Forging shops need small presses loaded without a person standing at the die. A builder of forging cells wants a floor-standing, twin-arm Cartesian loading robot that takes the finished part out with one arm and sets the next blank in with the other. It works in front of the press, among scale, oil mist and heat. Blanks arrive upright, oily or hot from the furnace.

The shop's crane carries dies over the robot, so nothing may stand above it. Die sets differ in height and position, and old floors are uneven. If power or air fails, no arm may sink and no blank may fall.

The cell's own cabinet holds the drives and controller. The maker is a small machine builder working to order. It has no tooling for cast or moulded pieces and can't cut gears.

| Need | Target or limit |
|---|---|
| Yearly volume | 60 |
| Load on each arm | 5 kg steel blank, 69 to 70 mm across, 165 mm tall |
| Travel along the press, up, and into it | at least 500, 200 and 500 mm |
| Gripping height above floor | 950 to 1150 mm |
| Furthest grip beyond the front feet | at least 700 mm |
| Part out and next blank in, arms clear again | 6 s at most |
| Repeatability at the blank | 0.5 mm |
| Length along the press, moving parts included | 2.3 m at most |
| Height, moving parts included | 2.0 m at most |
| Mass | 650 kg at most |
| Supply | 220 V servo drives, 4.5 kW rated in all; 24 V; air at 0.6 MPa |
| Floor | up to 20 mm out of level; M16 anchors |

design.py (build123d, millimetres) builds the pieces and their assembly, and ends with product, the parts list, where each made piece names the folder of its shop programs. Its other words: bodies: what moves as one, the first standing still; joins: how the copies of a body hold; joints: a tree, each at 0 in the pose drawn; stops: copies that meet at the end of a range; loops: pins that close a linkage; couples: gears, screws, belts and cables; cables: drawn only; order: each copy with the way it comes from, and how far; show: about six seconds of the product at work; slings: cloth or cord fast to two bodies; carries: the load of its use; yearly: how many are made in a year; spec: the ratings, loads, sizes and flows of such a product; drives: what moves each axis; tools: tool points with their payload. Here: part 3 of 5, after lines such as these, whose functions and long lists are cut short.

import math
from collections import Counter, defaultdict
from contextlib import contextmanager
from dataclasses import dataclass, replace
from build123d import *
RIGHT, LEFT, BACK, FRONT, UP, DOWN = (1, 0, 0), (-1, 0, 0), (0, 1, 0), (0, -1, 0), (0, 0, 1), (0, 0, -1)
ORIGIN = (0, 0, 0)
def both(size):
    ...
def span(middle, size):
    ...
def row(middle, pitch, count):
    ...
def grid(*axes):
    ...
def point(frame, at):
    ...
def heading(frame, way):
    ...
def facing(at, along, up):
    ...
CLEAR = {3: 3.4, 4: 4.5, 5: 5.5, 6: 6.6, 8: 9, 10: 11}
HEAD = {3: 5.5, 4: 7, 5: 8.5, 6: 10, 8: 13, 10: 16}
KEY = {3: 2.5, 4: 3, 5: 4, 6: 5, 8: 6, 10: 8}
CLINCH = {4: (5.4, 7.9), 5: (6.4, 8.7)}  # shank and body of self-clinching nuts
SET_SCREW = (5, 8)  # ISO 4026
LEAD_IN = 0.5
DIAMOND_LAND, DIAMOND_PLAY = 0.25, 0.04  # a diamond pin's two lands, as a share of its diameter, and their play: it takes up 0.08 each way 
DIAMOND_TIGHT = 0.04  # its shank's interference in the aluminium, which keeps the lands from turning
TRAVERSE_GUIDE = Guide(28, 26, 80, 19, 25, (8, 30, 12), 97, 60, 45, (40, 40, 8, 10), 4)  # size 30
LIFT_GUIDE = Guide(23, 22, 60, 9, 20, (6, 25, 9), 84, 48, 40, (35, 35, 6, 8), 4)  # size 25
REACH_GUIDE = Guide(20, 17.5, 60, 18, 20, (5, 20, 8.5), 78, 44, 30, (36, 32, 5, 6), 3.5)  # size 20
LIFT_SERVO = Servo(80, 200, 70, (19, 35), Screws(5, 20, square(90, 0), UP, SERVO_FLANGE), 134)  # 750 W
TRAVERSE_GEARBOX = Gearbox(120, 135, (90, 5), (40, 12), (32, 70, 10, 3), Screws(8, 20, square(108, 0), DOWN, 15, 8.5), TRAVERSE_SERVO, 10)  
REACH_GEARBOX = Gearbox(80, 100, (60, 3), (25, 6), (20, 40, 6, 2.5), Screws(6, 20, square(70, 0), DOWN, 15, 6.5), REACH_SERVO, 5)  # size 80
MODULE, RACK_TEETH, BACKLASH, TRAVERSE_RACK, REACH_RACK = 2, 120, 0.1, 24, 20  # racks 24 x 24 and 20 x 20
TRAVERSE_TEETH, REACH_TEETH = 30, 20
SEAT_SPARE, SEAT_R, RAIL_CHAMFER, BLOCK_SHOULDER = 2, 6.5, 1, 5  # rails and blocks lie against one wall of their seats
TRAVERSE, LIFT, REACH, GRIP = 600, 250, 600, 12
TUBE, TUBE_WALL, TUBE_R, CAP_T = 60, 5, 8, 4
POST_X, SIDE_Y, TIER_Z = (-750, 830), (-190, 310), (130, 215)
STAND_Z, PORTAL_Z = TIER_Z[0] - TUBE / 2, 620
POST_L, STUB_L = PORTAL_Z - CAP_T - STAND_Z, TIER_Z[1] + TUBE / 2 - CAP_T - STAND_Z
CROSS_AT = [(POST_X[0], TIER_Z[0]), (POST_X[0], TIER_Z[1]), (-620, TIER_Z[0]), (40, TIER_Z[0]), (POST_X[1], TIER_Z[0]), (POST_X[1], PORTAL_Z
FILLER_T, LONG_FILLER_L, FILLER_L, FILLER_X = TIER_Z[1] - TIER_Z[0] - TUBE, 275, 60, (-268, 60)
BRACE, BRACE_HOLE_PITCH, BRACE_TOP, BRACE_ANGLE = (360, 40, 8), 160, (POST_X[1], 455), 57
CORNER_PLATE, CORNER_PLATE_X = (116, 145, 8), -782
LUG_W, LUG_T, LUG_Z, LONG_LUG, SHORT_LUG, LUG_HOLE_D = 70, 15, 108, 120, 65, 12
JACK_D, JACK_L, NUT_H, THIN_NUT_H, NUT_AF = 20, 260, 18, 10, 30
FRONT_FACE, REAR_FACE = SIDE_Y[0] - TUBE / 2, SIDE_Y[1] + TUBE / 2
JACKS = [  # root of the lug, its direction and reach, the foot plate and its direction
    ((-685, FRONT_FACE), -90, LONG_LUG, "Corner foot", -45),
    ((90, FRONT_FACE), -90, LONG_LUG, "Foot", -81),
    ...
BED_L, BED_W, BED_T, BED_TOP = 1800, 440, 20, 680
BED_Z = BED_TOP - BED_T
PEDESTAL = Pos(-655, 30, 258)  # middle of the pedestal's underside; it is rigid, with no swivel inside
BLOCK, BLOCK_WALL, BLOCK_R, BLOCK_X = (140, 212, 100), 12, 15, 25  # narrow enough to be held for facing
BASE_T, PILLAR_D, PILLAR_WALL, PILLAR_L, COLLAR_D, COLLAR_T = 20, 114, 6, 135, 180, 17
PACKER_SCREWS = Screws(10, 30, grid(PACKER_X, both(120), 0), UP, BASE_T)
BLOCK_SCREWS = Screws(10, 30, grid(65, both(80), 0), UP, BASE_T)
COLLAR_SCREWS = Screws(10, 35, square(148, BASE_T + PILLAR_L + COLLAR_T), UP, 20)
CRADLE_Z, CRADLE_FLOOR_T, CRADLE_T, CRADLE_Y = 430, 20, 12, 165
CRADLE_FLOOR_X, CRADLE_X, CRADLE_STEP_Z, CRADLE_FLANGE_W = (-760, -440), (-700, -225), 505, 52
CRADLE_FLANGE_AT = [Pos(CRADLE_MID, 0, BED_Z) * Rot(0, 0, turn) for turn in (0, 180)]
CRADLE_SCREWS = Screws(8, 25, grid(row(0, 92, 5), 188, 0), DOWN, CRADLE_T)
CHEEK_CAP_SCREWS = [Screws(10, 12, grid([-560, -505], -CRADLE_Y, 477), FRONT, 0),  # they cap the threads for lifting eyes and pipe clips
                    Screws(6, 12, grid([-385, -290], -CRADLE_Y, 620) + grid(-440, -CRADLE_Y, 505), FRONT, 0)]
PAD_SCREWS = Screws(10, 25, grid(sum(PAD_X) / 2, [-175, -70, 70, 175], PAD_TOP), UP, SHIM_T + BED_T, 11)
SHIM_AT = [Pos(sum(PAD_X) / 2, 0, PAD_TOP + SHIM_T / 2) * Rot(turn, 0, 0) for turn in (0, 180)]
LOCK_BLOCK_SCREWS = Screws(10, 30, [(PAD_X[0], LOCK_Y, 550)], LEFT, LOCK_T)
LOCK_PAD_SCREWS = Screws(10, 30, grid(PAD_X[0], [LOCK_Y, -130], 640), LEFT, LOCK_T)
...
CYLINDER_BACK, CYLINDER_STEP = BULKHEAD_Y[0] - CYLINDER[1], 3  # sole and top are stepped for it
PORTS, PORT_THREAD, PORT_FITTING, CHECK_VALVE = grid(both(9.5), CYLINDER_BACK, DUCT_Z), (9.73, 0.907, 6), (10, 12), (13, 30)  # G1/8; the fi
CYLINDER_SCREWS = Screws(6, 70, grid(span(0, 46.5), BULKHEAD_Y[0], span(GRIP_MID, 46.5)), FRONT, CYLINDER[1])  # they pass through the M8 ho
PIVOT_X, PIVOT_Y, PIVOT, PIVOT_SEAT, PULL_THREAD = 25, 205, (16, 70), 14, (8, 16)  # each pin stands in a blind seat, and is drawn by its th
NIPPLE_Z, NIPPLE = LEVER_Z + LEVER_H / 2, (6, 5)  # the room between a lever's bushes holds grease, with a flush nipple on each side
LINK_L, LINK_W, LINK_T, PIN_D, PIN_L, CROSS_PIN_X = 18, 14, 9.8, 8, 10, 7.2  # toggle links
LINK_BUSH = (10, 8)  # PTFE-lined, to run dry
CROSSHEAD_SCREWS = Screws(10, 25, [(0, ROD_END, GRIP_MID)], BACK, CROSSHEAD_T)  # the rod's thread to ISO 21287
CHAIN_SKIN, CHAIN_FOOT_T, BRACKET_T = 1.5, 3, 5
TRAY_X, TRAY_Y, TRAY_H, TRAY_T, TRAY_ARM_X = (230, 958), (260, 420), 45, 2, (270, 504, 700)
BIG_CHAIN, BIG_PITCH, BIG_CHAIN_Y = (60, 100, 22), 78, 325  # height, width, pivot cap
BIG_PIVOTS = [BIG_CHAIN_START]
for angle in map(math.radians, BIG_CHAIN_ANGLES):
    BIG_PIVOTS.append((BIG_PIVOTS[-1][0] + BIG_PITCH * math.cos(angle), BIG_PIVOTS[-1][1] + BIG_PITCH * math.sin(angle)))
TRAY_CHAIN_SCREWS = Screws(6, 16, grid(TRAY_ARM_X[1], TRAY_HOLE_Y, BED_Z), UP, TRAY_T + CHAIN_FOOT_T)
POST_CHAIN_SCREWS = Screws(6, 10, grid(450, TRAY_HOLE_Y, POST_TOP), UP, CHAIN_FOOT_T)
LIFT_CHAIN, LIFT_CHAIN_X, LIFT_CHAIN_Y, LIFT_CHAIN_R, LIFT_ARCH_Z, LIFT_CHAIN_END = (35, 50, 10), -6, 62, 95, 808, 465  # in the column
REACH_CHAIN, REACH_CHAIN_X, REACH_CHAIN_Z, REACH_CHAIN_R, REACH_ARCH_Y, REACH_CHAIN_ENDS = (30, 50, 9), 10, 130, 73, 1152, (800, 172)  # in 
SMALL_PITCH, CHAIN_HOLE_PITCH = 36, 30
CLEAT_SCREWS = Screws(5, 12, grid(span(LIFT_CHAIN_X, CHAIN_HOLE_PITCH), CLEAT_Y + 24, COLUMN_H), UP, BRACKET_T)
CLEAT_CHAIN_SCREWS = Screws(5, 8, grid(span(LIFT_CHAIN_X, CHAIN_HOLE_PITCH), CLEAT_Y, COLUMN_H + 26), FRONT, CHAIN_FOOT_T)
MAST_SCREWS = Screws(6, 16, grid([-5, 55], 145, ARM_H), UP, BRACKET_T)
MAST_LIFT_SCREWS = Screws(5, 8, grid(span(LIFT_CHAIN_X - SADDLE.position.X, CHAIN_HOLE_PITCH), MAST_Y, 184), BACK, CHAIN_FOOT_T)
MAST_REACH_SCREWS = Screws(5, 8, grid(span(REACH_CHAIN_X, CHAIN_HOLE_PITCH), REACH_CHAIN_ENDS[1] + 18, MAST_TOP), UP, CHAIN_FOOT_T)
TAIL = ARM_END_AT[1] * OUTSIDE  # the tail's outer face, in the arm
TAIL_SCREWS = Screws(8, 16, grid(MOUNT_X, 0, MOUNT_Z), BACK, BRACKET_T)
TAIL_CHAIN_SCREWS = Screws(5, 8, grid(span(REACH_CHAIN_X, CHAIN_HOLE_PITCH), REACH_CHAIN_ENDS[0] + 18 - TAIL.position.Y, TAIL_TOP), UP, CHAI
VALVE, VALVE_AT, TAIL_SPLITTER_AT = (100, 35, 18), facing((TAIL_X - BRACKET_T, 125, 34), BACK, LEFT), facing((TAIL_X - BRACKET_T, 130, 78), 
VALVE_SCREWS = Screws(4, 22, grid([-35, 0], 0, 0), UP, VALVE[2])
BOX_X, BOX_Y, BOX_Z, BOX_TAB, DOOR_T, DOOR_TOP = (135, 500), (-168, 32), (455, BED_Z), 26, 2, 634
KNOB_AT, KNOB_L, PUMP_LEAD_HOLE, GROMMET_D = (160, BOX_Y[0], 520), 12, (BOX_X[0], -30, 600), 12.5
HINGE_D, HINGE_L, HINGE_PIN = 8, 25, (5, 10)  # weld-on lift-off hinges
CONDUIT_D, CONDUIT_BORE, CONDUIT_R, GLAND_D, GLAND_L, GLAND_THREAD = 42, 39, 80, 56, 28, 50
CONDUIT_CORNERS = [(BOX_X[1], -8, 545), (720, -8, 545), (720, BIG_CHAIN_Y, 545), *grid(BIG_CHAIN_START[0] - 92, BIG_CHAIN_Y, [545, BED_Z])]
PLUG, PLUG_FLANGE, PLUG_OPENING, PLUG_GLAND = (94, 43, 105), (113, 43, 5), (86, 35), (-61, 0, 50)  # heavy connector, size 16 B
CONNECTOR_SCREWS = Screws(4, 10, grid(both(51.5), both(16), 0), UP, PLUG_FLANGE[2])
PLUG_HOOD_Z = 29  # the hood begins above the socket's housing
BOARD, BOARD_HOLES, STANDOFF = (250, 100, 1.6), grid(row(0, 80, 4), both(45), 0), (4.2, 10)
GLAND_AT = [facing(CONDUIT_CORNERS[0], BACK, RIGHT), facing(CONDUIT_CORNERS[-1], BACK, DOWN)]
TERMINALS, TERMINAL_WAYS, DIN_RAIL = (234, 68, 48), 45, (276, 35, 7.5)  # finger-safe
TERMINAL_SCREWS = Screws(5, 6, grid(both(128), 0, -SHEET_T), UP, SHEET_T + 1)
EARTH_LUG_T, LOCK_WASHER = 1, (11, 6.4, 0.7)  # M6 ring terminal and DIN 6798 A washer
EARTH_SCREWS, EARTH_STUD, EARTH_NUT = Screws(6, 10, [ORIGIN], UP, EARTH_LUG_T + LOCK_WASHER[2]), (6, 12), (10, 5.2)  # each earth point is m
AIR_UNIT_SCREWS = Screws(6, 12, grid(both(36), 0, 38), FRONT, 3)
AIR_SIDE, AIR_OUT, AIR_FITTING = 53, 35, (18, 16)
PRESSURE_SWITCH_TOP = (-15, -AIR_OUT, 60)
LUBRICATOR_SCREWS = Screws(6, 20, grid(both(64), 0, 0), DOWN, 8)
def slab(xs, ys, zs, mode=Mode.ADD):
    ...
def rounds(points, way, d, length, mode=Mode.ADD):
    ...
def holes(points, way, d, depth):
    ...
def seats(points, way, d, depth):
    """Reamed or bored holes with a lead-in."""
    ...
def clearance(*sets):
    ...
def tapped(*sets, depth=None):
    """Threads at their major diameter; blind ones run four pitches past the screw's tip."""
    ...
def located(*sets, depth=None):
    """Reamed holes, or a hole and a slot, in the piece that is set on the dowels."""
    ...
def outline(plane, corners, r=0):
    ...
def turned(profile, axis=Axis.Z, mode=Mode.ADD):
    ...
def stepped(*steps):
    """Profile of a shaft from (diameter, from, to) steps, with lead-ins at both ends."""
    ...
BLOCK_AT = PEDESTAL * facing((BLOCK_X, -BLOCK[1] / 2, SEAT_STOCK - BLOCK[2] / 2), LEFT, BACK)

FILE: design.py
def make_ball_nut():
    z = HOUSING_Z[0] - NUT_FLANGE[2]
    with BuildPart() as p:
        turned(stepped((NUT_FLANGE[0], z, HOUSING_Z[0]), (NUT_D - 0.04, HOUSING_Z[0], z + NUT_L)))
        slab(span(0, NUT_FLANGE[1]), both(NUT_FLANGE[0]), (z, z + NUT_L), Mode.INTERSECT)
        holes([(0, 0, z)], UP, SCREW_D + 0.1, NUT_L)
        clearance(NUT_SCREWS)
    return p.part


def bearing_rings(zs, rows, play=0):
    """Inner rings and spacers of a support, with its rows of balls."""
    balls = [step for z in row(sum(zs) / 2, 13, rows) for step in ((15 + play, z - 3 - play), (19 + play, z - 3 - play), (19 + play, z + 3 + play), (15 + play, z + 3 + play))]
    return [(0, zs[0]), (15 + play, zs[0]), *balls, (15 + play, zs[1]), (0, zs[1])]


def make_support(zs, rows, screws, dowels):
    with BuildPart() as p:
        slab((SPINE_X[0] - SUPPORT_EAR, SPINE_X[0]), span(0, SUPPORT_W), zs)
        slab((SPINE_X[0] - SUPPORT_H, SPINE_X[0]), span(0, 52), zs)
        turned(bearing_rings(zs, rows, 0.03), mode=Mode.SUBTRACT)
        clearance(screws)
        located(dowels)
    return p.part


def make_support_rings(zs, rows):
    with BuildPart() as p:
        turned(bearing_rings(zs, rows))
        holes([(0, 0, zs[0])], UP, JOURNAL_D, zs[1] - zs[0])
    return p.part


def make_locknut():
    with BuildPart() as p:
        rounds([(0, 0, FIXED_Z[1])], UP, 29, 2)
        with BuildSketch(Plane.XY.offset(FIXED_Z[1] + 2)):
            RectangleRounded(30, 30, 5)
        extrude(amount=LOCKNUT_H - 2)
        holes([(0, 0, FIXED_Z[1])], UP, JOURNAL_D, LOCKNUT_H)
    return p.part


def make_coupling(d=40, hub=24):
    z0, z1 = COUPLING_Z
    with BuildPart() as p:
        turned(stepped((d, z0, z0 + hub), (d - 5, z0 + hub, z1 - hub), (d, z1 - hub, z1)))
        seats([(0, 0, z0)], UP, STUB_D, SCREW_TOP - z0 + 1)
        seats([(0, 0, z1)], DOWN, LIFT_SERVO.shaft[0], hub + 1)
        slab((0, d), span(0, 1.5), (z0, z0 + hub - 4), Mode.SUBTRACT)  # clamp slits
        slab((0, d), span(0, 1.5), (z1 - hub + 4, z1), Mode.SUBTRACT)
    return p.part


def make_bumper():
    with BuildPart() as p:
        rounds([(0, 0, BUMPER_Z)], RIGHT, BUMPER_D, BUMPER_L)
        fillet(p.edges().filter_by(GeomType.CIRCLE).sort_by(Axis.X)[0], 2)
        rounds([(BUMPER_L, 0, BUMPER_Z)], RIGHT, *BUMPER_STUD)
    return p.part


def make_absorber(a):  # its rod is drawn out and in one piece with the body
    with BuildPart() as p:
        rounds([(0, 0, a.z)], RIGHT, 0.8 * a.d, ABSORBER_CAP)
        fillet(p.edges().filter_by(GeomType.CIRCLE).sort_by(Axis.X)[0], 1)
        rounds([(0, 0, a.z)], RIGHT, 0.3 * a.d, a.length)
        rounds([(a.length, 0, a.z)], LEFT, a.d, a.length - a.stroke - ABSORBER_CAP)
        chamfer([e for e in p.edges().filter_by(GeomType.CIRCLE) if e.radius > 0.45 * a.d], LEAD_IN)
    return p.part


def make_limit_switch():
    """Its face is on z = 0."""
    with BuildPart() as p:
        turned(stepped((SWITCH_D, -SWITCH_L, 0)))
    return p.part


PISTON_Y = BULKHEAD_Y[0] - 20  # the piston's back, with the jaws shut
PISTON_SENSOR = (-CYLINDER[0] / 2 - 2.5, 40, DUCT_Z - 7.5)  # where its lead leaves


def make_cylinder():
    side, (x, y, z) = CYLINDER[0], PISTON_SENSOR
    with BuildPart() as p:
        slab(span(0, side), (CYLINDER_BACK, BULKHEAD_Y[0]), span(GRIP_MID, side))
        fillet(p.edges().filter_by(Axis.Y), 5)
        holes([(0, PISTON_Y - GRIP, GRIP_MID)], BACK, BORE, GRIP + 10)
        holes([(0, PISTON_Y, GRIP_MID)], BACK, ROD_D + 0.06, 20)
        rounds(PORTS[:1], FRONT, *PORT_FITTING)  # push-in tee
        holes(PORTS[1:], BACK, PORT_THREAD[0], PORT_THREAD[2] + 2)
        slab(span(x, 5), (y, BULKHEAD_Y[0] - 5), span(z, 6))
        clearance(CYLINDER_SCREWS)
    return p.part


def make_check_valve():
    with BuildPart() as p:
        turned(stepped((PORT_THREAD[0], -PORT_THREAD[2], 0), (CHECK_VALVE[0], 0, CHECK_VALVE[1] - 8), (PORT_FITTING[0], CHECK_VALVE[1] - 8, CHECK_VALVE[1])))
    return p.part


def make_piston():
    with BuildPart() as p:
        rounds([(0, PISTON_Y, GRIP_MID)], BACK, BORE - 0.06, 10)
        rounds([(0, PISTON_Y, GRIP_MID)], BACK, ROD_D, ROD_END - PISTON_Y)
        tapped(CROSSHEAD_SCREWS, depth=16)
    return p.part


# ================================================================ Bought: bellows and chains
def bellows(length, half, zs, floor, opening, screws, stiffener_opening=None):
    """Pleats between two cuffs, with a stiffener in each that stands on the floor; each end has a flange that a clamp frame holds."""
    count = 2 * round((length - 2 * CUFF) / FOLD_PITCH)
    stations = [(0, 0), *[(CUFF + k * (length - 2 * CUFF) / count, FOLD * (k % 2)) for k in range(count + 1)], (length, 0)]
    sections, bury = [], FABRIC_T - 0.25
    for x, inset in stations:
        w, top, t = half - inset, zs[1] - inset, FABRIC_T
        sections.append(outline(Plane.YZ.offset(x), [(-w, zs[0]), (-w, top), (w, top), (w, zs[0]), (w - t, zs[0]), (w - t, top - t), (t - w, top - t), (t - w, zs[0])]))
    with BuildPart() as p:
        for x in (0, length - BELLOWS_FLANGE_T):
            slab((x, x + BELLOWS_FLANGE_T), both(half), zs)
        extrude(outline(Plane.YZ, opening), length, dir=RIGHT, mode=Mode.SUBTRACT)
        for x, _ in stations[3:-2:2]:
            slab(span(x, STIFFENER_T), both(half - bury), (floor + STIFFENER_PLAY, zs[1] - bury))
        extrude(outline(Plane.YZ, stiffener_opening or opening), length, dir=RIGHT, mode=Mode.SUBTRACT)
        holes([(x, y, z) for x in (0, length - BELLOWS_FLANGE_T) for y, z in screws], RIGHT, CLEAR[5], BELLOWS_FLANGE_T)
        loft(sections, ruled=True)
    return p.part


def make_bed_bellows(inner=BED_W / 2 - FOLD - FABRIC_T, top=BED_CLAMP_Z - 10):
    return bellows(BED_BELLOWS_L, BED_W / 2, BED_BELLOWS_Z, BED_TOP, [(-inner, 0), (-inner, top), (inner, top), (inner, 0)], [(y, BED_CLAMP_Z) for y in BED_CLAMP_Y])


def make_arm_bellows(end, back):
    return bellows(abs(ARM_Y[end] + back) - SADDLE_L / 2 - FLANGE_T, SADDLE_IN, ARM_BELLOWS_Z, ARM_T, ARM_OPENING, ARM_CLAMP_HOLES, STIFFENER_OPENING)


def beside(line, offset):
    """The line of a chain's pivots, moved to its left with mitred corners."""
    ways = [(Vector(b) - Vector(a)).normalized() for a, b in zip(line, line[1:])]
    out = []
    for at, u, v in zip(line, ways[:1] + ways, ways + ways[-1:]):
        shift = (u + v) * (offset / (1 + u.dot(v)))
        out.append((at[0] - shift.Y, at[1] + shift.X))
    return out


def run(a, b):
    count = round(math.dist(a, b) / SMALL_PITCH)
    return [(a[0] + (b[0] - a[0]) * k / count, a[1] + (b[1] - a[1]) * k / count) for k in range(count + 1)]


def arch(centre, r, start, sweep, links):
    return [(centre[0] + r * math.cos(a), centre[1] + r * math.sin(a)) for a in (math.radians(start + sweep * k / links) for k in range(links + 1))]


LIFT_ARCH = arch((LIFT_CHAIN_Y + LIFT_CHAIN_R, LIFT_ARCH_Z), LIFT_CHAIN_R, 180, -180, 7)


def reach_arch(back):
    return arch((REACH_ARCH_Y + back / 2, REACH_CHAIN_Z + REACH_CHAIN_R), REACH_CHAIN_R, -90, 180, 6)


def chain(plane, size, pivots, screws):  # a closed cable chain is drawn as the skin of its links in one piece
    height, width, cap = size
    with BuildPart() as p:
        extrude(outline(plane, beside(pivots, height / 2) + beside(pivots, -height / 2)[::-1]), width / 2, both=True)
        extrude(outline(plane, beside(pivots, height / 2 - CHAIN_SKIN) + beside(pivots, CHAIN_SKIN - height / 2)[::-1]), width / 2 - CHAIN_SKIN, both=True, mode=Mode.SUBTRACT)
        seams = [plane.location * Pos(*at) * Rot(0, 0, math.degrees(math.atan2(side[1] - at[1], side[0] - at[0]))) for at, side in zip(pivots[1:-1], beside(pivots, 1)[1:-1])]
        with Locations(*seams):
            Box(1.2 * height, 2, width - 4 * CHAIN_SKIN, mode=Mode.SUBTRACT)  # seams between the lids
        for s in both(1):
            rounds([plane.from_local_coords((*at, s * width / 2)) for at in pivots[1:-1]], plane.z_dir * s, cap, cap / 10)  # pivot caps
        for s in screws:  # feet of the end brackets
            rounds(s.lifted(s.grip - CHAIN_FOOT_T), s.way, HEAD[s.d] + 3, CHAIN_FOOT_T)
            holes(s.lifted(s.grip + 1), s.way, HEAD[s.d] + 4, height)
        clearance(*screws)
    return p.part


def make_traverse_chain():
    return chain(Plane.XZ.offset(-BIG_CHAIN_Y), BIG_CHAIN, BIG_PIVOTS, [TRAY_CHAIN_SCREWS, POST_CHAIN_SCREWS])


def make_lift_chain():
    pivots = run((LIFT_CHAIN_Y, COLUMN_H + 4), LIFT_ARCH[0]) + LIFT_ARCH[1:-1] + run(LIFT_ARCH[-1], (LIFT_ARCH[-1][0], LIFT_CHAIN_END))
    return chain(Plane.YZ.offset(LIFT_CHAIN_X), LIFT_CHAIN, pivots, [CLEAT_CHAIN_SCREWS, *MAST_LIFT_SCREWS.moved(SADDLE)])

def make_reach_chain(back):
    turn = reach_arch(back)
    pivots = run((REACH_CHAIN_ENDS[0] + back, REACH_CHAIN_Z), turn[0]) + turn[1:-1] + run(turn[-1], (REACH_CHAIN_ENDS[1], turn[-1][1]))
    return chain(Plane.YZ.offset(REACH_CHAIN_X), REACH_CHAIN, pivots, [*TAIL_CHAIN_SCREWS.moved(Pos(0, back, 0) * TAIL), MAST_REACH_SCREWS])


# ================================================================ Bought: services
def make_conduit(seat=8):
    a, b = (point(at, (0, 0, seat)) for at in GLAND_AT)
    with BuildPart() as p:
        with BuildLine():
            FilletPolyline(a, *CONDUIT_CORNERS[1:-1], b, radius=CONDUIT_R)
        with BuildSketch(Plane(a, z_dir=RIGHT)):
            Circle(CONDUIT_D / 2)
            Circle(CONDUIT_BORE / 2, mode=Mode.SUBTRACT)
        sweep()
        for x in range(GLAND_L + 4, 135, 8):  # corrugations of the straight run
            with BuildSketch(Plane(GLAND_AT[0]).offset(x)):
                Circle(CONDUIT_D / 2 + 1.2)
                Circle(CONDUIT_BORE / 2, mode=Mode.SUBTRACT)
            extrude(amount=3.5)
    return p.part


def make_conduit_gland(seat=8):
    with BuildPart() as p:
        turned(stepped((GLAND_THREAD, -9, 0), (GLAND_D + 4, 0, 6), (GLAND_D, 6, GLAND_L)))
        holes([(0, 0, seat)], UP, CONDUIT_D, GLAND_L)
        seats([(0, 0, -9)], UP, CONDUIT_BORE, GLAND_L)
    return p.part


def make_gland_nut():
    with BuildPart() as p:
        with BuildSketch():
            RegularPolygon(30, 6, major_radius=False)
            Circle(GLAND_THREAD / 2, mode=Mode.SUBTRACT)
        extrude(amount=-6)
    return p.part


def make_cabinet_plug():
    with BuildPart() as p:
        slab(span(0, PLUG[0]), span(0, PLUG[1]), (PLUG_HOOD_Z, PLUG[2]))
        chamfer(p.edges().filter_by(Axis.Y).group_by(Axis.Z)[-1], 4)
        rounds([PLUG_GLAND], RIGHT, 38, 16)  # gland with a seal for each cable
        slab(span(0, PLUG_OPENING[0] - 8), span(0, PLUG_OPENING[1] - 4), (PLUG_HOOD_Z - 10, PLUG_HOOD_Z))  # keyed, finger-safe insert
    return p.part


def make_connector():
    """Bulkhead socket, whose wiring side lies inside the box, with the harness's plug latched on."""
    with BuildPart() as p:
        add(make_cabinet_plug())
        slab(span(0, PLUG_FLANGE[0]), span(0, PLUG_FLANGE[1]), (0, PLUG_FLANGE[2]))
        slab(span(0, PLUG[0]), span(0, PLUG[1]), (0, PLUG_HOOD_Z))
        slab(span(0, 60), span(0, PLUG[1] + 8), (18, 26))  # locking levers
        slab(span(0, PLUG_OPENING[0] - 8), span(0, PLUG_OPENING[1] - 4), (-12, 0))  # keyed insert
        clearance(CONNECTOR_SCREWS)
    return p.part


def make_din_rail():
    """Top-hat rail to EN 60715."""
    length, w, h = DIN_RAIL
    with BuildPart() as p:
        slab(span(0, length), span(0, w), (h - 1, h))
        slab(span(0, length), span(0, w - 8), (0, h))
        slab(span(0, length), span(0, w - 10), (1, h), Mode.SUBTRACT)
        clearance(TERMINAL_SCREWS)
    return p.part


def make_grommet():
    with BuildPart() as p:
        turned(stepped((GROMMET_D + 0.04, -6, 0), (GROMMET_D + 4, 0, 1.5)))
        seats([(0, 0, 1.5)], DOWN, GROMMET_D - 3, 8)
    return p.part


def make_earth_lug():
    with BuildPart() as p:
        rounds([ORIGIN], UP, 12, EARTH_LUG_T)
        slab((0, 18), span(0, 6), (0, EARTH_LUG_T))
        rounds([(10, 0, 3)], RIGHT, 5.6, 10)
        holes([ORIGIN], UP, CLEAR[EARTH_SCREWS.d], EARTH_LUG_T)
    return p.part


def make_ring(outer, bore, t):
    with BuildPart() as p:
        rounds([ORIGIN], UP, outer, t)
        holes([ORIGIN], UP, bore, t)
    return p.part


def make_toothed_lock_washer():  # the teeth are left off
    return make_ring(*LOCK_WASHER)


def make_terminal_blocks():
    length, w, h = TERMINALS
    with BuildPart() as p:
        slab(span(0, length), span(0, w), (DIN_RAIL[2] - 4, h))
        slab(span(0, length), span(0, DIN_RAIL[1]), (0, DIN_RAIL[2]), Mode.SUBTRACT)
        with Locations(*grid(row(0, length / TERMINAL_WAYS, TERMINAL_WAYS - 1), 0, h)):
            Box(0.8, w, 6, mode=Mode.SUBTRACT)
    return p.part


def make_splitter():
    with BuildPart() as p:
        slab(span(0, SPLITTER[0]), span(0, SPLITTER[1]), (0, SPLITTER[2]))
        fillet(p.edges().filter_by(Axis.Z), 4)
        holes(grid(row(0, 14, 4), 0, SPLITTER[2]), DOWN, 5, 1)  # lamps
        clearance(SPLITTER_SCREWS)
    return p.part


def make_valve():
    length, w, t = VALVE
    with BuildPart() as p:
        slab((-length / 2, 12), span(0, w), (0, t))
        slab((12, length / 2), span(0, w - 8), (0, t + 4))  # both coils
        rounds(grid([-38, -12], w / 2, t / 2), BACK, 14, 28)  # silencers
        rounds(grid(-length / 2, row(0, 11, 3), t / 2), LEFT, 10, 10)  # push-in fittings
        clearance(VALVE_SCREWS)
    return p.part


def make_distributor():
    """Stands on z = 0; screwed down from above, or to a wall from the front."""
    length, w, h = DISTRIBUTOR
    with BuildPart() as p:
        slab(span(0, length), span(0, w), (0, h))
        chamfer(p.edges().filter_by(Axis.X), 1.5)
        rounds(grid(DISTRIBUTOR_PORTS, 0, h), UP, 10, 14)
    return p.part


def make_skirt_distributor():
    with BuildPart() as p:
        add(make_distributor())
        holes([(x, -DISTRIBUTOR[1] / 2, 8) for x, _, _ in DISTRIBUTOR_HOLES], BACK, CLEAR[5], DISTRIBUTOR[1])
    return p.part


def make_saddle_distributor():
    with BuildPart() as p:
        add(make_distributor())
        clearance(ROOF_DISTRIBUTOR_SCREWS)
    return p.part


def air_body():
    """The block of an air service unit, with its G1/4 fittings and its bracket."""
    slab(span(0, AIR_SIDE), span(-AIR_OUT, AIR_SIDE), span(0, 46))
    rounds([(-AIR_SIDE / 2 - AIR_FITTING[1], -AIR_OUT, 0)], RIGHT, AIR_FITTING[0], AIR_SIDE + 2 * AIR_FITTING[1])
    slab(span(0, 92), (-AIR_UNIT_SCREWS.grip, 0), (24, 52))
    slab(span(0, 40), (-AIR_OUT, 0), (24, 24 + AIR_UNIT_SCREWS.grip))
    clearance(AIR_UNIT_SCREWS)


def make_air_unit(out=AIR_OUT):
    with BuildPart() as p:
        air_body()
        chamfer(p.edges().filter_by(Axis.Z).filter_by_position(Axis.Z, -1, 1), 6)
        for z0, z1, d in ((23, 52, 48), (52, 118, 38), (-36, -23, 55), (-104, -36, 50), (-112, -104, 30), (-124, -112, 13)):  # bonnet, knob, ring, bowl, drain
            rounds([(0, -out, z0)], UP, d, z1 - z0)
        rounds([(0, -out, 0)], FRONT, 16, 34)
        rounds([(0, -out - 32, 0)], FRONT, 52, 20)  # gauge
    return p.part


def make_dump_valve():
    with BuildPart() as p:
        air_body()
        chamfer(p.edges().filter_by(Axis.Z).filter_by_position(Axis.Z, -1, 1), 6)
        rounds([(0, -AIR_OUT, 0)], FRONT, 36, 48)  # padlockable knob
        rounds([(0, -AIR_OUT, 0)], DOWN, 16, 40)  # silencer
        rounds([PRESSURE_SWITCH_TOP], DOWN, 16, PRESSURE_SWITCH_TOP[2])
    return p.part


def make_lubricator():
    with BuildPart() as p:
        slab(span(0, 150), span(0, 50), (-LUBRICATOR_SCREWS.grip, 0))
        turned(stepped((104, -60, -46), (98, -46, -42), (104, -42, -34), (98, -34, -30), (104, -30, -6)))
        clearance(LUBRICATOR_SCREWS)
    return p.part


def make_oil_reservoir():
    with BuildPart() as p:
        turned(stepped((44, -172, -130), (100, -130, -60)))
        holes([(0, 0, -60)], DOWN, 94, 66)
    return p.part


def make_cable_tie(half=LIFT_SERVO.frame / 2, leads=9):
    with BuildPart() as p:
        with BuildSketch():
            with Locations((0, -leads / 2)):
                RectangleRounded(2 * half + 2.6, 2 * half + leads + 2.6, 8)
                RectangleRounded(2 * half, 2 * half + leads, 6.7, mode=Mode.SUBTRACT)
        extrude(amount=5)
    return p.part


def make_box_hinge():
    with BuildPart() as p:
        turned(stepped((HINGE_D, -HINGE_L, 0), (HINGE_PIN[0] - 0.06, 0, HINGE_PIN[1])))
        slab((-HINGE_D / 2, -HINGE_D / 4), (0, HINGE_D), (LEAD_IN - HINGE_L, 0))  # welding lip
    return p.part


def make_door_hinge():
    with BuildPart() as p:
        turned(stepped((HINGE_D, 0, HINGE_L)))
        slab((-HINGE_D - 2, 0), (0, HINGE_D / 2 - DOOR_T), (LEAD_IN, HINGE_L - LEAD_IN))  # welding lip
        seats([ORIGIN], UP, HINGE_PIN[0], HINGE_PIN[1] + 2)
    return p.part


def make_door_knob():
    with BuildPart() as p:
        turned(stepped((5, -KNOB_L, 0), (26, 0, 3), (20, 3, 14)))
    return p.part


# ================================================================ Bought: fasteners
def make_screw(d, length):
    with BuildPart() as p:
        turned(stepped((d, -length, 0), (HEAD[d], 0, d)))
        with BuildSketch(Plane.XY.offset(d)):
            RegularPolygon(KEY[d] / 2, 6, major_radius=False)
        extrude(amount=-0.55 * d, mode=Mode.SUBTRACT)
    return p.part


def make_countersunk_screw(d, length):
    with BuildPart() as p:
        turned(stepped((d, -length, 0)))
        Cone(d / 2, END_HEAD_D / 2, (END_HEAD_D - d) / 2, align=(Align.CENTER, Align.CENTER, Align.MAX))
        with BuildSketch():
            RegularPolygon(2.5, 6, major_radius=False)
        extrude(amount=-0.35 * d, mode=Mode.SUBTRACT)
    return p.part


def make_rivet_nut():  # its flush rim and the bulge behind the wall are left off
    with BuildPart() as p:
        turned(stepped((RIVET_NUT[0], -RIVET_NUT[1], 0)))
        holes([ORIGIN], DOWN, REACH_RACK_SCREWS.d, RIVET_NUT[1])
    return p.part


def make_link_bush():
    with BuildPart() as p:
        turned(stepped((LINK_BUSH[0] + 0.03, 0, LINK_BUSH[1])))
        holes([ORIGIN], UP, PIN_D, LINK_BUSH[1])
    return p.part


def make_grease_nipple():
    with BuildPart() as p:
        turned(stepped((NIPPLE[0], -NIPPLE[1], 0)))
        with BuildSketch():
            RegularPolygon(3.5, 6, major_radius=False)
        extrude(amount=3)
        seats([(0, 0, 3)], DOWN, 2.5, 2)
    return p.part


def make_dowel(d, length):
    with BuildPart() as p:
        turned(stepped((d, 0, length)))
    return p.part


def make_diamond_pin(d, length):
    """A round shank, and a head that bears only on two lands, toward +y and -y."""
    land, r = DIAMOND_LAND * d / 2, (d - DIAMOND_PLAY) / 2
    half = [(land, -d), (land, -math.sqrt(r**2 - land**2)), (3 * land, 0), (land, math.sqrt(r**2 - land**2)), (land, d)]
    with BuildPart() as p:
        turned(stepped((d + DIAMOND_TIGHT, 0, length / 2), (2 * r, length / 2, length)))
        with BuildSketch(Plane.XY.offset(length / 2)):
            Circle(d)
            Polygon(*half, *[(-x, -y) for x, y in half], align=None, mode=Mode.SUBTRACT)
        extrude(amount=length / 2, mode=Mode.SUBTRACT)
    return p.part


def make_pivot_pin():
    with BuildPart() as p:
        turned(stepped((PIVOT[0], 0, PIVOT[1])))
        holes([(0, 0, PIVOT[1])], DOWN, *PULL_THREAD)
    return p.part


def make_set_screw(d=SET_SCREW[0], length=SET_SCREW[1]):
    with BuildPart() as p:
        turned(stepped((d, -length, 0)))
        with BuildSketch():
            RegularPolygon(d / 4, 6, major_radius=False)
        extrude(amount=-0.6 * d, mode=Mode.SUBTRACT)
    return p.part


def make_shoulder_screw():
    with BuildPart() as p:
        turned(stepped((6, -11, 0), (PIN_D - 0.04, 0, PIN_L), (13, PIN_L, PIN_L + 5.5)))
        with BuildSketch(Plane.XY.offset(PIN_L + 5.5)):
            RegularPolygon(2, 6, major_radius=False)
        extrude(amount=-3, mode=Mode.SUBTRACT)
    return p.part


def make_jack_screw():
    with BuildPart() as p:
        turned(stepped((JACK_D, -JACK_L, 0)))
    return p.part


def make_nut(d, flats, height):
    r, corner = flats / 2, flats / 10
    with BuildPart() as p:
        with BuildSketch():
            RegularPolygon(r, 6, major_radius=False)
        extrude(amount=height)
        turned([(d / 2, 0), (r, 0), (r + corner, 0.6 * corner), (r + corner, height - 0.6 * corner), (r, height), (d / 2, height)], mode=Mode.INTERSECT)
    return p.part


def make_clinch_nut(d):
    with BuildPart() as p:
        rounds([ORIGIN], DOWN, CLINCH[d][0], 0.9)
        rounds([ORIGIN], UP, CLINCH[d][1], 2)
        holes([(0, 0, 2)], DOWN, d, 3)
    return p.part


def make_earth_stud():
    return make_dowel(*EARTH_STUD)


def make_standoff():
    with BuildPart() as p:
        rounds([ORIGIN], UP, *STANDOFF)
        holes([ORIGIN], UP, 3, STANDOFF[1])
    return p.part


# ================================================================ Order of assembly
places, bodies, joins, order = defaultdict(list), defaultdict(list), [], []
benches, HERE = [order], Location()


def put(name, spots, body, way=None, travel=100, along_with=False, **words):
    """Places copies of a piece in one step, or adds them to the step before; returns their names."""
    spots = spots if isinstance(spots, list) else [spots]
    names = [f"{name}-{len(places[name]) + k + 1}" for k in range(len(spots))]
    places[name] += spots
    bodies[body] += names
    if along_with:
        benches[-1][-1]["put"] += names
    else:
        benches[-1].append({"put": list(names), **({"from": list(way), "travel": travel} if way else {}), **words})
    return names


def screw(sets, frames, body, travel=None, *then):
    for s in sets if isinstance(sets, list) else [sets]:
        for m in s.moved(*(frames if isinstance(frames, list) else [frames])):
            way_in = {"path": [list(Vector(m.way) * travel), *then]} if then else {"way": m.way, "travel": travel or m.length + m.sunk + 2}
            put(f"Screw M{m.d}x{m.length}", [Plane(at, z_dir=m.way).location for at in m.lifted(m.grip - m.sunk)], body, **way_in)


@contextmanager
def aside(group, way, travel, *then):
    """What is put inside is built on the bench, and then brought in as one."""
    benches.append([])
    yield
    steps = benches.pop()
    benches[-1] += [{"group": group, "steps": steps}, {"put": ["@" + group], **({"path": [list(Vector(way) * travel), *then]} if then else {"from": list(way), "travel": travel})}]


def join(kind, some, others):
    joins.extend([a, b, kind] for a in some for b in others)


def dowel(sets, frames, body, hosts):
    """Presses dowels into their host; the second of a pair, unless it meets a slot, is a diamond pin with its lands across their line."""
    for s in sets if isinstance(sets, list) else [sets]:
        for m in s.moved(*(frames if isinstance(frames, list) else [frames])):
            size, sunk = f"{m.d}x{m.length}", Pos(0, 0, -m.length / 2)
            pins = put(f"Dowel {size}", Plane(m.at[0], z_dir=m.way).location * sunk, body, m.way, m.length)
            if len(m.at) == 2:
                pins += put(f"{'Dowel' if m.slotted else 'Diamond pin'} {size}", m.second.location * sunk, body, along_with=True)
            join("press", pins, hosts)


def limit_switches(switches, wall, side, body):
    """wall: how far behind its face each switch's lock nut bears; side: 1 if switch and nut are fitted from the front, -1 from behind."""
    for switch in switches:
        way = heading(switch, UP) * side
        put("Limit switch", switch, body, way, SWITCH_L + 5)
        put("Switch nut", switch * Pos(0, 0, min(side, 0) * SWITCH_NUT[1] - wall), body, way, 15)


def bumper_stop(at, body):
    put("Stop block", at, body, heading(at, UP), 60)
    screw(STOP_SCREWS, at, body)
    return put("Bumper", at, body, heading(at, LEFT), 12)[0]


def absorber_stop(axis, a, screws, dowels, at, body, host):
    dowel(dowels, at, body, host)
    put(f"{axis} stop", at, body, UP, 60)
    screw(screws, at, body)
    absorber = put(f"{axis} absorber", at, body, heading(at, RIGHT), a.length + 15)
    put(f"{axis} absorber nut", at * facing((a.stop_x, 0, a.z), BACK, LEFT), body, heading(at, LEFT), a.stop_x + 2)
    return absorber[0]


def earth_point(at, body, sheet=None, travel=20):
    """Ring terminal and toothed washer under a screw, or on a clinch stud in a sheet, given as its copy and thickness."""
    way = heading(at, UP)
    if sheet:
        join("press", put("Earth stud", at * Pos(0, 0, -sheet[1]), body, -way, 20), sheet[0])
    put("Earth lug", at, body, way, travel)
    put("Toothed lock washer", at * Pos(0, 0, EARTH_LUG_T), body, way, travel)
    if sheet:
        put("Nut M6", at * Pos(0, 0, EARTH_SCREWS.grip), body, way, travel)
    else:
        screw(EARTH_SCREWS, at, body)


def end_screw(shaft, body):
    put("End washer", shaft * Pos(0, 0, PINION_END - END_WASHER[1]), body, DOWN, 20)
    put("End screw", shaft * facing((0, 0, PINION_END - END_WASHER[1]), RIGHT, DOWN), body, DOWN, 20)  # with threadlocker


def hub_screw(shaft, body):
    put("Set screw", shaft * facing(PINION_LOCK_AT, RIGHT, BACK) * Pos(0, 0, SET_SCREW[1]), body, heading(shaft, BACK), 20)  # with threadlocker


def gear_drive(name, g, at, turn, secure, body, pinion_body, rotor_body):
    """Gearbox with its keyed pinion, and servo, on a plate that is already on the bench; secure fits what keeps the pinion on its shaft."""
    with aside(f"gearbox with {pinion_body}", UP, 100):
        put(f"{name} gearbox", at, body)
        output = put(f"{name} gearbox output", at * turn, pinion_body, along_with=True)
        hub = put(f"{name} gearbox input", at, rotor_body, along_with=True)
        pinion = put(f"{name} pinion", at * turn, pinion_body, DOWN, 70)
        secure(at * turn, pinion_body)
    screw(g.screws, at, body)
    top = at * Pos(0, 0, g.length) * Rot(0, 0, 180)
    stator = put(f"{name} servo", top, body, UP, 60)
    rotor = put(f"{name} servo rotor", top, rotor_body, along_with=True)
    screw(g.servo.screws, top, body)
    join("clamp", hub, rotor)
    return pinion[0], output[0], hub[0], stator + rotor


def framed_bellows(name, at, length, clamp, clamp_z, body, clamp_bodies):
    """The clamp frames are bonded into the cuffs on the bench, and stay there whenever the cover is off."""
    cover = put(name, at, body)
    for x, holder in zip((BELLOWS_FLANGE_T, length - BELLOWS_FLANGE_T - CLAMP_T), clamp_bodies):
        join("glue", put(clamp[0], at * Pos(x, 0, clamp_z) * clamp[1], holder, DOWN, 140), cover)
    slings.append([cover[0], *clamp_bodies])


joints, stops, couples, loops, drives, slings, tools, carries = [], [], [], [], [], [], [], []


def joint(name, kind, on, moves, at, axis, travel=None, **words):
    joints.append({"name": name, "type": kind, "on": on, "moves": moves, "at": list(at), "axis": list(axis), **({"range": list(travel)} if travel else {}), **words})


def geared(name, on, at, teeth, g, sense, rack, parts):
    pinion, output, hub, _ = parts
    for part in ("pinion", "rotor"):
        joint(f"{name} {part}", "hinge", on, f"{name} {part}", at.position, UP)
    couples.append({"follows": f"{name} pinion", "drive": name, "ratio": sense * 360 / (math.pi * MODULE * teeth), "between": [pinion, rack], "unit": True})
    couples.append({"follows": f"{name} rotor", "drive": f"{name} pinion", "ratio": g.ratio, "between": [hub, output], "unit": True})


# ---------------------------------------------------------------- Stand (MAG welded)
posts = put("Post", [Pos(POST_X[1], y, STAND_Z) for y in SIDE_Y], "stand")
stubs = put("Stub post", [Pos(POST_X[0], y, STAND_Z) for y in SIDE_Y], "stand", UP, 200)
lower = put("Long tube", [facing((POST_X[0] + TUBE / 2, y, TIER_Z[0]), BACK, RIGHT) for y in SIDE_Y], "stand", UP, 560)
fillers = [put("Long filler", Pos(POST_X[0] + TUBE / 2, y, TIER_Z[0] + TUBE / 2), "stand", UP) + put("Filler", [Pos(x, y, TIER_Z[0] + TUBE / 2) for x in FILLER_X], "stand", UP) for y in SIDE_Y]
upper = put("Long tube", [facing((POST_X[0] + TUBE / 2, y, TIER_Z[1]), BACK, RIGHT) for y in SIDE_Y], "stand", UP, 480)
ties = [put("Cross tube", facing((x, SIDE_Y[0] + TUBE / 2, z), RIGHT, BACK), "stand", RIGHT if x == POST_X[1] else LEFT if x == POST_X[0] else UP, 200)[0] for x, z in CROSS_AT]
join("weld", ties[:2], stubs)
join("weld", ties[2:4], lower)
join("weld", ties[4:], posts)
for k, y in enumerate(SIDE_Y):
    join("weld", [lower[k], upper[k]], [posts[k], stubs[k], *fillers[k]])
    join("weld", put("Post cap", Pos(POST_X[1], y, STAND_Z + POST_L), "stand", UP), [posts[k]])
    join("weld", put("Post cap", Pos(POST_X[0], y, STAND_Z + STUB_L), "stand", UP), [stubs[k]])
    inner = y + TUBE / 2 + BRACE[2] if k == 0 else y - TUBE / 2
    at = Pos(BRACE_TOP[0], inner, BRACE_TOP[1]) * Rot(90, 0, 0) * Rot(0, 0, BRACE_ANGLE) * Pos(-BRACE_HOLE_PITCH, 0, 0)
    join("weld", put("Brace", at, "stand", path=[[0, (40, -40)[k], 0], [-200, 0, 0], [0, 0, 500]]), [posts[k], upper[k]])
join("weld", put("Corner plate", Pos(CORNER_PLATE_X, FRONT_FACE, STAND_Z + CORNER_PLATE[1] / 2) * Rot(90, 0, 0), "stand", FRONT), stubs[:1])
for (root, turn, reach, _, _), host in zip(JACKS, [lower[0], lower[0], posts[0], stubs[1], lower[1], posts[1]]):
    at = Pos(*root, LUG_Z) * Rot(0, 0, turn)
    join("weld", put("Long lug" if reach == LONG_LUG else "Short lug", at, "stand", heading(at, RIGHT)), [host])
block = put("Pedestal block", BLOCK_AT, "stand", UP, 200)
join("weld", block, ties[2:3])
join("weld", put("Block cap", BLOCK_AT * Pos(0, 0, -CAP_T), "stand", FRONT, 40) + put("Block cap", BLOCK_AT * Pos(0, 0, BLOCK[1]), "stand", BACK, 40), block)
join("weld", put("Packer", PEDESTAL, "stand", UP), ties[1:2])
join("weld", put("Portal pad", HERE, "stand", UP), ties[5:])
join("weld", put("Lock block", HERE, "stand", LEFT), posts[:1])
for k, (root, turn, reach, plate, toe) in enumerate(JACKS):
    x, y, _ = point(Pos(*root, 0) * Rot(0, 0, turn), (reach, 0, 0))
    with aside(f"jack {k + 1}", DOWN, 170):
        sole = put(plate, Pos(x, y, 0) * Rot(0, 0, toe), "stand")
        join("weld", put("Jack screw", Pos(x, y, JACK_L + 1), "stand", UP, 20), sole)  # screwed in, then welded round
        put("Nut M20", Pos(x, y, LUG_Z - NUT_H), "stand", UP, 180)
    put("Nut M20", Pos(x, y, LUG_Z + LUG_T), "stand", UP, 150)
    put("Thin nut M20", Pos(x, y, LUG_Z + LUG_T + NUT_H), "stand", UP, 130)
put("Lock plate", HERE, "stand", LEFT)
screw([LOCK_BLOCK_SCREWS, LOCK_PAD_SCREWS], HERE, "stand")
with aside("pedestal", UP, 200):
    base = put("Pedestal base", PEDESTAL, "stand")
    pillar = put("Pillar", PEDESTAL * Pos(0, 0, BASE_T), "stand", UP)
    join("weld", pillar, base + put("Pedestal collar", PEDESTAL, "stand", UP))
screw([PACKER_SCREWS, BLOCK_SCREWS], PEDESTAL, "stand")
with aside("cradle", UP, 200):
    floor = put("Cradle floor", HERE, "stand")
    cheeks = put("Cradle cheek", [HERE, Pos(0, 2 * CRADLE_Y - CRADLE_T, 0)], "stand", UP, 220)
    join("weld", cheeks, floor + put("Cradle web", [Pos(x, 0, CRADLE_STEP_Z) for x in (CRADLE_X[0], CRADLE_X[1] - CRADLE_T)], "stand", UP, 200))
    for flange, cheek in zip(put("Cradle flange", CRADLE_FLANGE_AT, "stand", UP), cheeks[::-1]):
        join("weld", [flange], [cheek])
screw(COLLAR_SCREWS, PEDESTAL, "stand")
screw(CHEEK_CAP_SCREWS, HERE, "stand")
put("Shim", SHIM_AT, "stand", UP, 20)

# ---------------------------------------------------------------- Bed
with aside("bed", UP, 200):
    bed = put("Bed", HERE, "stand")
    put("Bed rib", RIB_AT[0], "stand", DOWN)
    with aside("rear rib", DOWN, 100):
        rib = put("Bed rib", RIB_AT[1], "stand")
        join("weld", put("Tray arm", [Pos(x - TRAY_ARM_X[1], 0, 0) for x in TRAY_ARM_X], "stand", BACK), rib)
    screw(RIB_SCREWS, RIB_AT, "stand")
    put("Traverse rail", TRAVERSE_RAIL_AT, "stand", UP)
    screw(TRAVERSE_GUIDE.rail_screws, TRAVERSE_RAIL_AT, "stand")
    put("Traverse block", TRAVERSE_BLOCK_AT[::2], "carriage", LEFT, 640)
    put("Traverse block", TRAVERSE_BLOCK_AT[1::2], "carriage", RIGHT, 640)
    put("Rack bar", TRAVERSE_RACK_AT, "stand", UP)
    rack = put("Traverse rack", TRAVERSE_RACK_AT, "stand", UP)[0]
    screw(TRAVERSE_RACK_SCREWS, TRAVERSE_RACK_AT, "stand")
    limit_switches(TRAVERSE_SWITCH_AT, TRAVERSE_SWITCH_AT[0].position.Z - BED_Z, -1, "stand")
    absorbers = [absorber_stop("Traverse", TRAVERSE_ABSORBER, TRAVERSE_STOP_SCREWS, TRAVERSE_STOP_DOWELS, at, "stand", bed) for at in TRAVERSE_STOP_AT]
    put("Bed end", END_AT[0], "stand", UP)
    put("Far bed end", END_AT[1], "stand", UP)
    screw(END_SCREWS, END_AT, "stand")
screw(PAD_SCREWS, HERE, "stand")
screw(CRADLE_SCREWS, CRADLE_FLANGE_AT, "stand")

# ---------------------------------------------------------------- Carriage and traverse drive
with aside("carriage plate", UP, 200):
    carriage = put("Carriage", HERE, "carriage")
    dowel([*DATUM_DOWELS, *TRAVERSE_STRIKER_DOWELS.moved(TRAVERSE_STRIKER_AT)], HERE, "carriage", carriage)
    striker = put("Traverse striker", TRAVERSE_STRIKER_AT, "carriage", DOWN)[0]
    screw(TRAVERSE_STRIKER_SCREWS, TRAVERSE_STRIKER_AT, "carriage")
    put("Carriage flange", FLANGE_AT[0], "carriage", RIGHT)
    put("Carriage flange", FLANGE_AT[1], "carriage", LEFT)
    screw(FLANGE_SCREWS, FLANGE_AT, "carriage")
screw(CARRIAGE_SCREWS, HERE, "carriage")
with aside("traverse drive", UP, 120):
    put("Drive plate", DRIVE_AT, "carriage")
    parts = gear_drive("Traverse", TRAVERSE_GEARBOX, DRIVE_AT, HERE, end_screw, "carriage", "traverse pinion", "traverse rotor")
put("Clamp washer", [DRIVE_AT * Pos(at) for at in DRIVE_SCREWS.lifted(DRIVE_PLATE[2])], "carriage", UP, 20)
screw(DRIVE_SCREWS, DRIVE_AT, "carriage")
put("Push block", PUSH_BLOCK_AT, "carriage", UP)
screw(PUSH_BLOCK_SCREWS, PUSH_BLOCK_AT, "carriage")
put("Nut M6", PUSH_BLOCK_AT * facing(PUSH_SCREWS.at[0], RIGHT, BACK), "carriage", BACK, 20)
screw(PUSH_SCREWS, PUSH_BLOCK_AT, "carriage")

for k, (end, flange) in enumerate(zip(END_AT, FLANGE_AT), 1):
    with aside(f"bed bellows {k}", UP, 200):
        framed_bellows("Bed bellows", flange * Pos(FLANGE_T, 0, 0), BED_BELLOWS_L, ("Bed clamp strip", HERE), BED_CLAMP_Z, "carriage", ("carriage", "stand"))
    screw(END_CLAMP_SCREWS, end, "stand")
    screw(FLANGE_CLAMP_SCREWS, flange, "carriage")
joint("traverse", "slide", "stand", "carriage", (0, 0, CARRIAGE_Z), RIGHT, span(0, TRAVERSE))
stops += [{"joint": "traverse", "at": at, "between": [striker, absorber]} for at, absorber in zip(span(0, TRAVERSE), absorbers)]
geared("traverse", "carriage", DRIVE_AT, TRAVERSE_TEETH, TRAVERSE_GEARBOX, -1, rack, parts)
drives.append({"joint": "traverse", "by": parts[3], "rated": 1500, "peak": 4500, "speed": 900, "brake": True})  # 4.77 N m x 10 x 0.95 on a 60 pinion; without power the brake stops it in 80


# ---------------------------------------------------------------- Arm modules
def build_column(n, column):
    saddle, spindle, top = f"saddle {n}", f"lift screw {n}", column * Pos(0, 0, COLUMN_H)
    rails = [column * at for at in LIFT_RAIL_AT]
    dowel(COLUMN_DOWELS, column, "carriage", carriage)
    with aside(f"column {n}", UP, 100):
        spine = put("Spine", column, "carriage")
        dowel([SPINE_FOOT_DOWELS, TOP_DOWELS, FLOATING_DOWELS, FIXED_DOWELS], column, "carriage", spine)
        put("Lift rail", rails, "carriage", LEFT)
        screw(LIFT_GUIDE.rail_screws, rails, "carriage")
        put("Lift block", [column * at for at in LIFT_BLOCK_AT[::2]], saddle, UP, 480)
        put("Lift block", [column * at for at in LIFT_BLOCK_AT[1::2]], saddle, UP, 350)
        limit_switches([column * at for at in LIFT_SWITCH_AT], SPINE_X[1] - LIFT_SWITCH_AT[0].position.X, -1, "carriage")
        bumpers = [bumper_stop(column * at, "carriage") for at in LIFT_STOP_AT]
        with aside(f"ball screw {n}", LEFT, 120):
            shaft = put("Ball screw", column, spindle)
            nut = put("Ball nut", column, saddle, along_with=True)
            housing = put("Nut housing", column, saddle, UP, 360)
            put("Floating support", column, "carriage", DOWN, 40)
            join("press", put("Floating bearing", column, spindle, along_with=True), shaft)  # a light fit behind a circlip
            put("Fixed support", column, "carriage", UP, 100)
            join("press", put("Fixed bearings", column, spindle, along_with=True), shaft)  # a light fit, which the locknut clamps
            put("Locknut", column, spindle, UP, 60)
            coupling = put("Coupling", column, spindle, UP, 40)
        screw([FLOATING_SCREWS, FIXED_SCREWS], column, "carriage")
        put("Column top", column, "carriage", UP)
        screw(TOP_SCREWS, column, "carriage")
        put("Column front", column, "carriage", FRONT)
        put("Column back", column, "carriage", BACK)
        screw(SIDE_SCREWS + SIDE_TOP_SCREWS, column, "carriage")
        put("Column foot", column, "carriage", DOWN)
        put("Guard bar", column, "carriage", LEFT)
        screw([SPINE_FOOT_SCREWS, *SIDE_FOOT_SCREWS, GUARD_BAR_SCREWS], column, "carriage")
        put("Splitter box", column * COLUMN_SPLITTER_AT, "carriage", RIGHT)
        screw(SPLITTER_SCREWS, column * COLUMN_SPLITTER_AT, "carriage")
        put("Column cover", column, "carriage", RIGHT)
        screw(COVER_SCREWS, column, "carriage")
        put("Chain cleat", column, "carriage", UP)
        screw(CLEAT_SCREWS, column, "carriage")
    screw(COLUMN_SCREWS, column, "carriage")
    join("clamp", coupling, shaft)
    joint(f"lift {n}", "slide", "carriage", saddle, point(column, (0, 0, SADDLE_Z)), UP, span(0, LIFT))
    joint(spindle, "hinge", "carriage", spindle, column.position, UP)
    couples.append({"follows": spindle, "drive": f"lift {n}", "ratio": -360 / LEAD, "between": shaft + nut, "unit": True})
    stops.extend({"joint": f"lift {n}", "at": at, "between": housing + [bumper]} for at, bumper in zip(span(0, LIFT), bumpers))
    return coupling


def build_arm(n, column, back):
    saddle, arm, name = f"saddle {n}", f"arm {n}", f"reach {n}"
    frame = column * SADDLE
    beam = frame * Pos(0, back, 0)
    rails, ends = [beam * at for at in REACH_RAIL_AT], [beam * at for at in ARM_END_AT]
    risers = put("Riser", [column * at for at in LIFT_RAIL_AT], saddle, LEFT)
    screw(LIFT_BLOCK_SCREWS, [column * at for at in LIFT_BLOCK_AT], saddle)
    dowel(SADDLE_DOWELS, frame, saddle, risers[:1])
    with aside(f"saddle back {n}", LEFT, 60):
        plate = put("Saddle back", frame, saddle)
        dowel([SHELF_DOWELS, *REACH_STRIKER_DOWELS.moved(REACH_STRIKER_AT)], frame, saddle, plate)
        put("Saddle shelf", frame, saddle, LEFT)
        screw(SHELF_SCREWS, frame, saddle)
        striker = put("Striker", frame * REACH_STRIKER_AT, saddle, LEFT)
        screw(REACH_STRIKER_SCREWS, frame * REACH_STRIKER_AT, saddle)
    screw([*SADDLE_SCREWS, HOUSING_SCREWS], frame, saddle)
    screw(NUT_SCREWS, column, saddle, 110, [-150, 0, 0])  # only now, when the rails have set the housing's place
    with aside(f"beam {n}", UP, BLOCK_SHOULDER + 1, [-200, 0, 0]):
        plate = put("Arm plate", beam, arm)
        put("Reach rail", rails, arm, DOWN)
        screw(REACH_GUIDE.rail_screws, rails, arm)
        put("Reach block", [frame * at for at in REACH_BLOCK_AT[::2]], saddle, FRONT, 600)
        put("Reach block", [frame * at for at in REACH_BLOCK_AT[1::2]], saddle, BACK, 700)
        dowel(BEAM_DOWELS, beam, arm, plate)
        section = put("Beam", beam, arm, UP)
        screw(BEAM_SCREWS, beam, arm)
        join("crimp", put("Rivet nut", [beam * REACH_RACK_AT * Pos(*at) for at in REACH_RACK_SCREWS.at], arm, UP, 20), section)
        with aside(f"rack {n}", UP, 100):
            rack = put("Reach rack", beam * REACH_RACK_AT, arm)[0]
            dowel(REACH_RACK_DOWELS, beam * REACH_RACK_AT, arm, [rack])
        screw(REACH_RACK_SCREWS, beam * REACH_RACK_AT, arm)
        limit_switches([beam * at for at in REACH_SWITCH_AT], REACH_SWITCH_AT[0].position.X - BEAM[0] / 2, 1, arm)
        absorbers = [absorber_stop("Reach", REACH_ABSORBER, REACH_STOP_SCREWS, REACH_STOP_DOWELS, beam * at, arm, plate) for at in REACH_STOP_AT]
        for end in ends:
            put("Beam plug", end, arm, heading(end, BACK), 40)
            screw(PLUG_SCREWS, end, arm)
    screw(REACH_BLOCK_SCREWS, frame, saddle)
    put("Saddle side", frame, saddle, LEFT)
    screw(OUTER_SCREWS, frame, saddle)
    with aside(f"reach drive {n}", UP, 80):
        put("Saddle roof", frame, saddle)
        mesh = Rot(0, 0, -90 - math.degrees(back / (MODULE * REACH_TEETH / 2)))
        parts = gear_drive("Reach", REACH_GEARBOX, frame * REACH_DRIVE_AT, mesh, hub_screw, saddle, f"{name} pinion", f"{name} rotor")
    screw(ROOF_SCREWS, frame, saddle)  # the backlash is set at the rack's tightest place, and gauged through the saddle's open ends
    for k, (side, cap) in enumerate((("Front", Pos(0, -SADDLE_L - FLANGE_T, 0)), ("Rear", HERE))):
        at, length, out = frame * SADDLE_END_AT[k], abs(ARM_Y[k] + back) - SADDLE_L / 2 - FLANGE_T, heading(ends[k], BACK)
        with aside(f"{side.lower()} bellows {n}", out, 10, [0, 0, 200]):
            framed_bellows(f"{side} bellows {'AB'[n - 1]}", at * Pos(0, FLANGE_T, 0) * Rot(0, 0, 90), length, ("Arm clamp frame", Rot(0, 0, -90)), 0, saddle, (saddle, arm))
            put("Saddle end", frame * cap, saddle, -out, 20)
            screw(SADDLE_CLAMP_SCREWS, at, saddle)
        screw(SADDLE_END_SCREWS[k], frame, saddle)
        put("Arm end", ends[k], arm, out)
        screw([END_PLATE_SCREWS, END_PLUG_SCREWS, NOSE_CLAMP_SCREWS], ends[k], arm)
    put("Mast", frame, saddle, UP)
    screw(MAST_SCREWS, frame, saddle)
    put("Saddle distributor", frame * ROOF_DISTRIBUTOR_AT, saddle, UP)
    screw(ROOF_DISTRIBUTOR_SCREWS, frame * ROOF_DISTRIBUTOR_AT, saddle)
    tail = beam * TAIL
    put("Tail bracket", tail, arm, BACK)
    screw(TAIL_SCREWS, tail, arm)
    put("Valve", tail * VALVE_AT, arm, LEFT)
    screw(VALVE_SCREWS, tail * VALVE_AT, arm)
    put("Splitter box", tail * TAIL_SPLITTER_AT, arm, LEFT)
    screw(SPLITTER_SCREWS, tail * TAIL_SPLITTER_AT, arm)
    slings.append([put(f"Reach chain {'AB'[n - 1]}", frame, saddle, LEFT)[0], saddle, arm])
    screw(TAIL_CHAIN_SCREWS, tail, arm)
    screw(MAST_REACH_SCREWS, frame, saddle)
    slings.append([put("Lift chain", column, "carriage", RIGHT)[0], "carriage", saddle])
    screw(CLEAT_CHAIN_SCREWS, column, "carriage")
    screw(MAST_LIFT_SCREWS, frame, saddle)
    travel = span(back, REACH)
    joint(name, "slide", saddle, arm, frame.position, FRONT, travel)
    stops.extend({"joint": name, "at": at, "between": striker + [absorber]} for at, absorber in zip(travel, absorbers))
    geared(name, saddle, frame * REACH_DRIVE_AT, REACH_TEETH, REACH_GEARBOX, 1, rack, parts)
    drives.append({"joint": name, "by": parts[3], "rated": 560, "peak": 1700, "speed": 1200, "brake": True})  # 2.39 N m x 5 x 0.95 on a 40 pinion; without power the brake stops it in 90
    return ends[0] * OUTSIDE


def fit_lift_servo(n, column, coupling):
    top = column * Pos(0, 0, COLUMN_H)
    stator = put("Lift servo", top, "carriage", UP, 60)
    rotor = put("Lift servo rotor", top, f"lift screw {n}", along_with=True)
    screw(LIFT_SERVO.screws, top, "carriage")
    join("clamp", coupling, rotor)  # tightened through the column's open side
    put("Column guard", column, "carriage", UP, COLUMN_H + LIFT_SERVO.length + 10)
    screw([GUARD_SCREWS, GUARD_TONGUE_SCREWS], column, "carriage")
    join("tie", put("Cable tie", [top * Pos(0, 0, z) for z in TIE_Z], "carriage", in_place="tied"), stator)
    drives.append({"joint": f"lift {n}", "by": stator + rotor, "rated": 1350, "peak": 4000, "speed": 500, "brake": True})  # 2.39 N m x 0.9 on a lead of 10; the load asks 0.9 N m of the brake
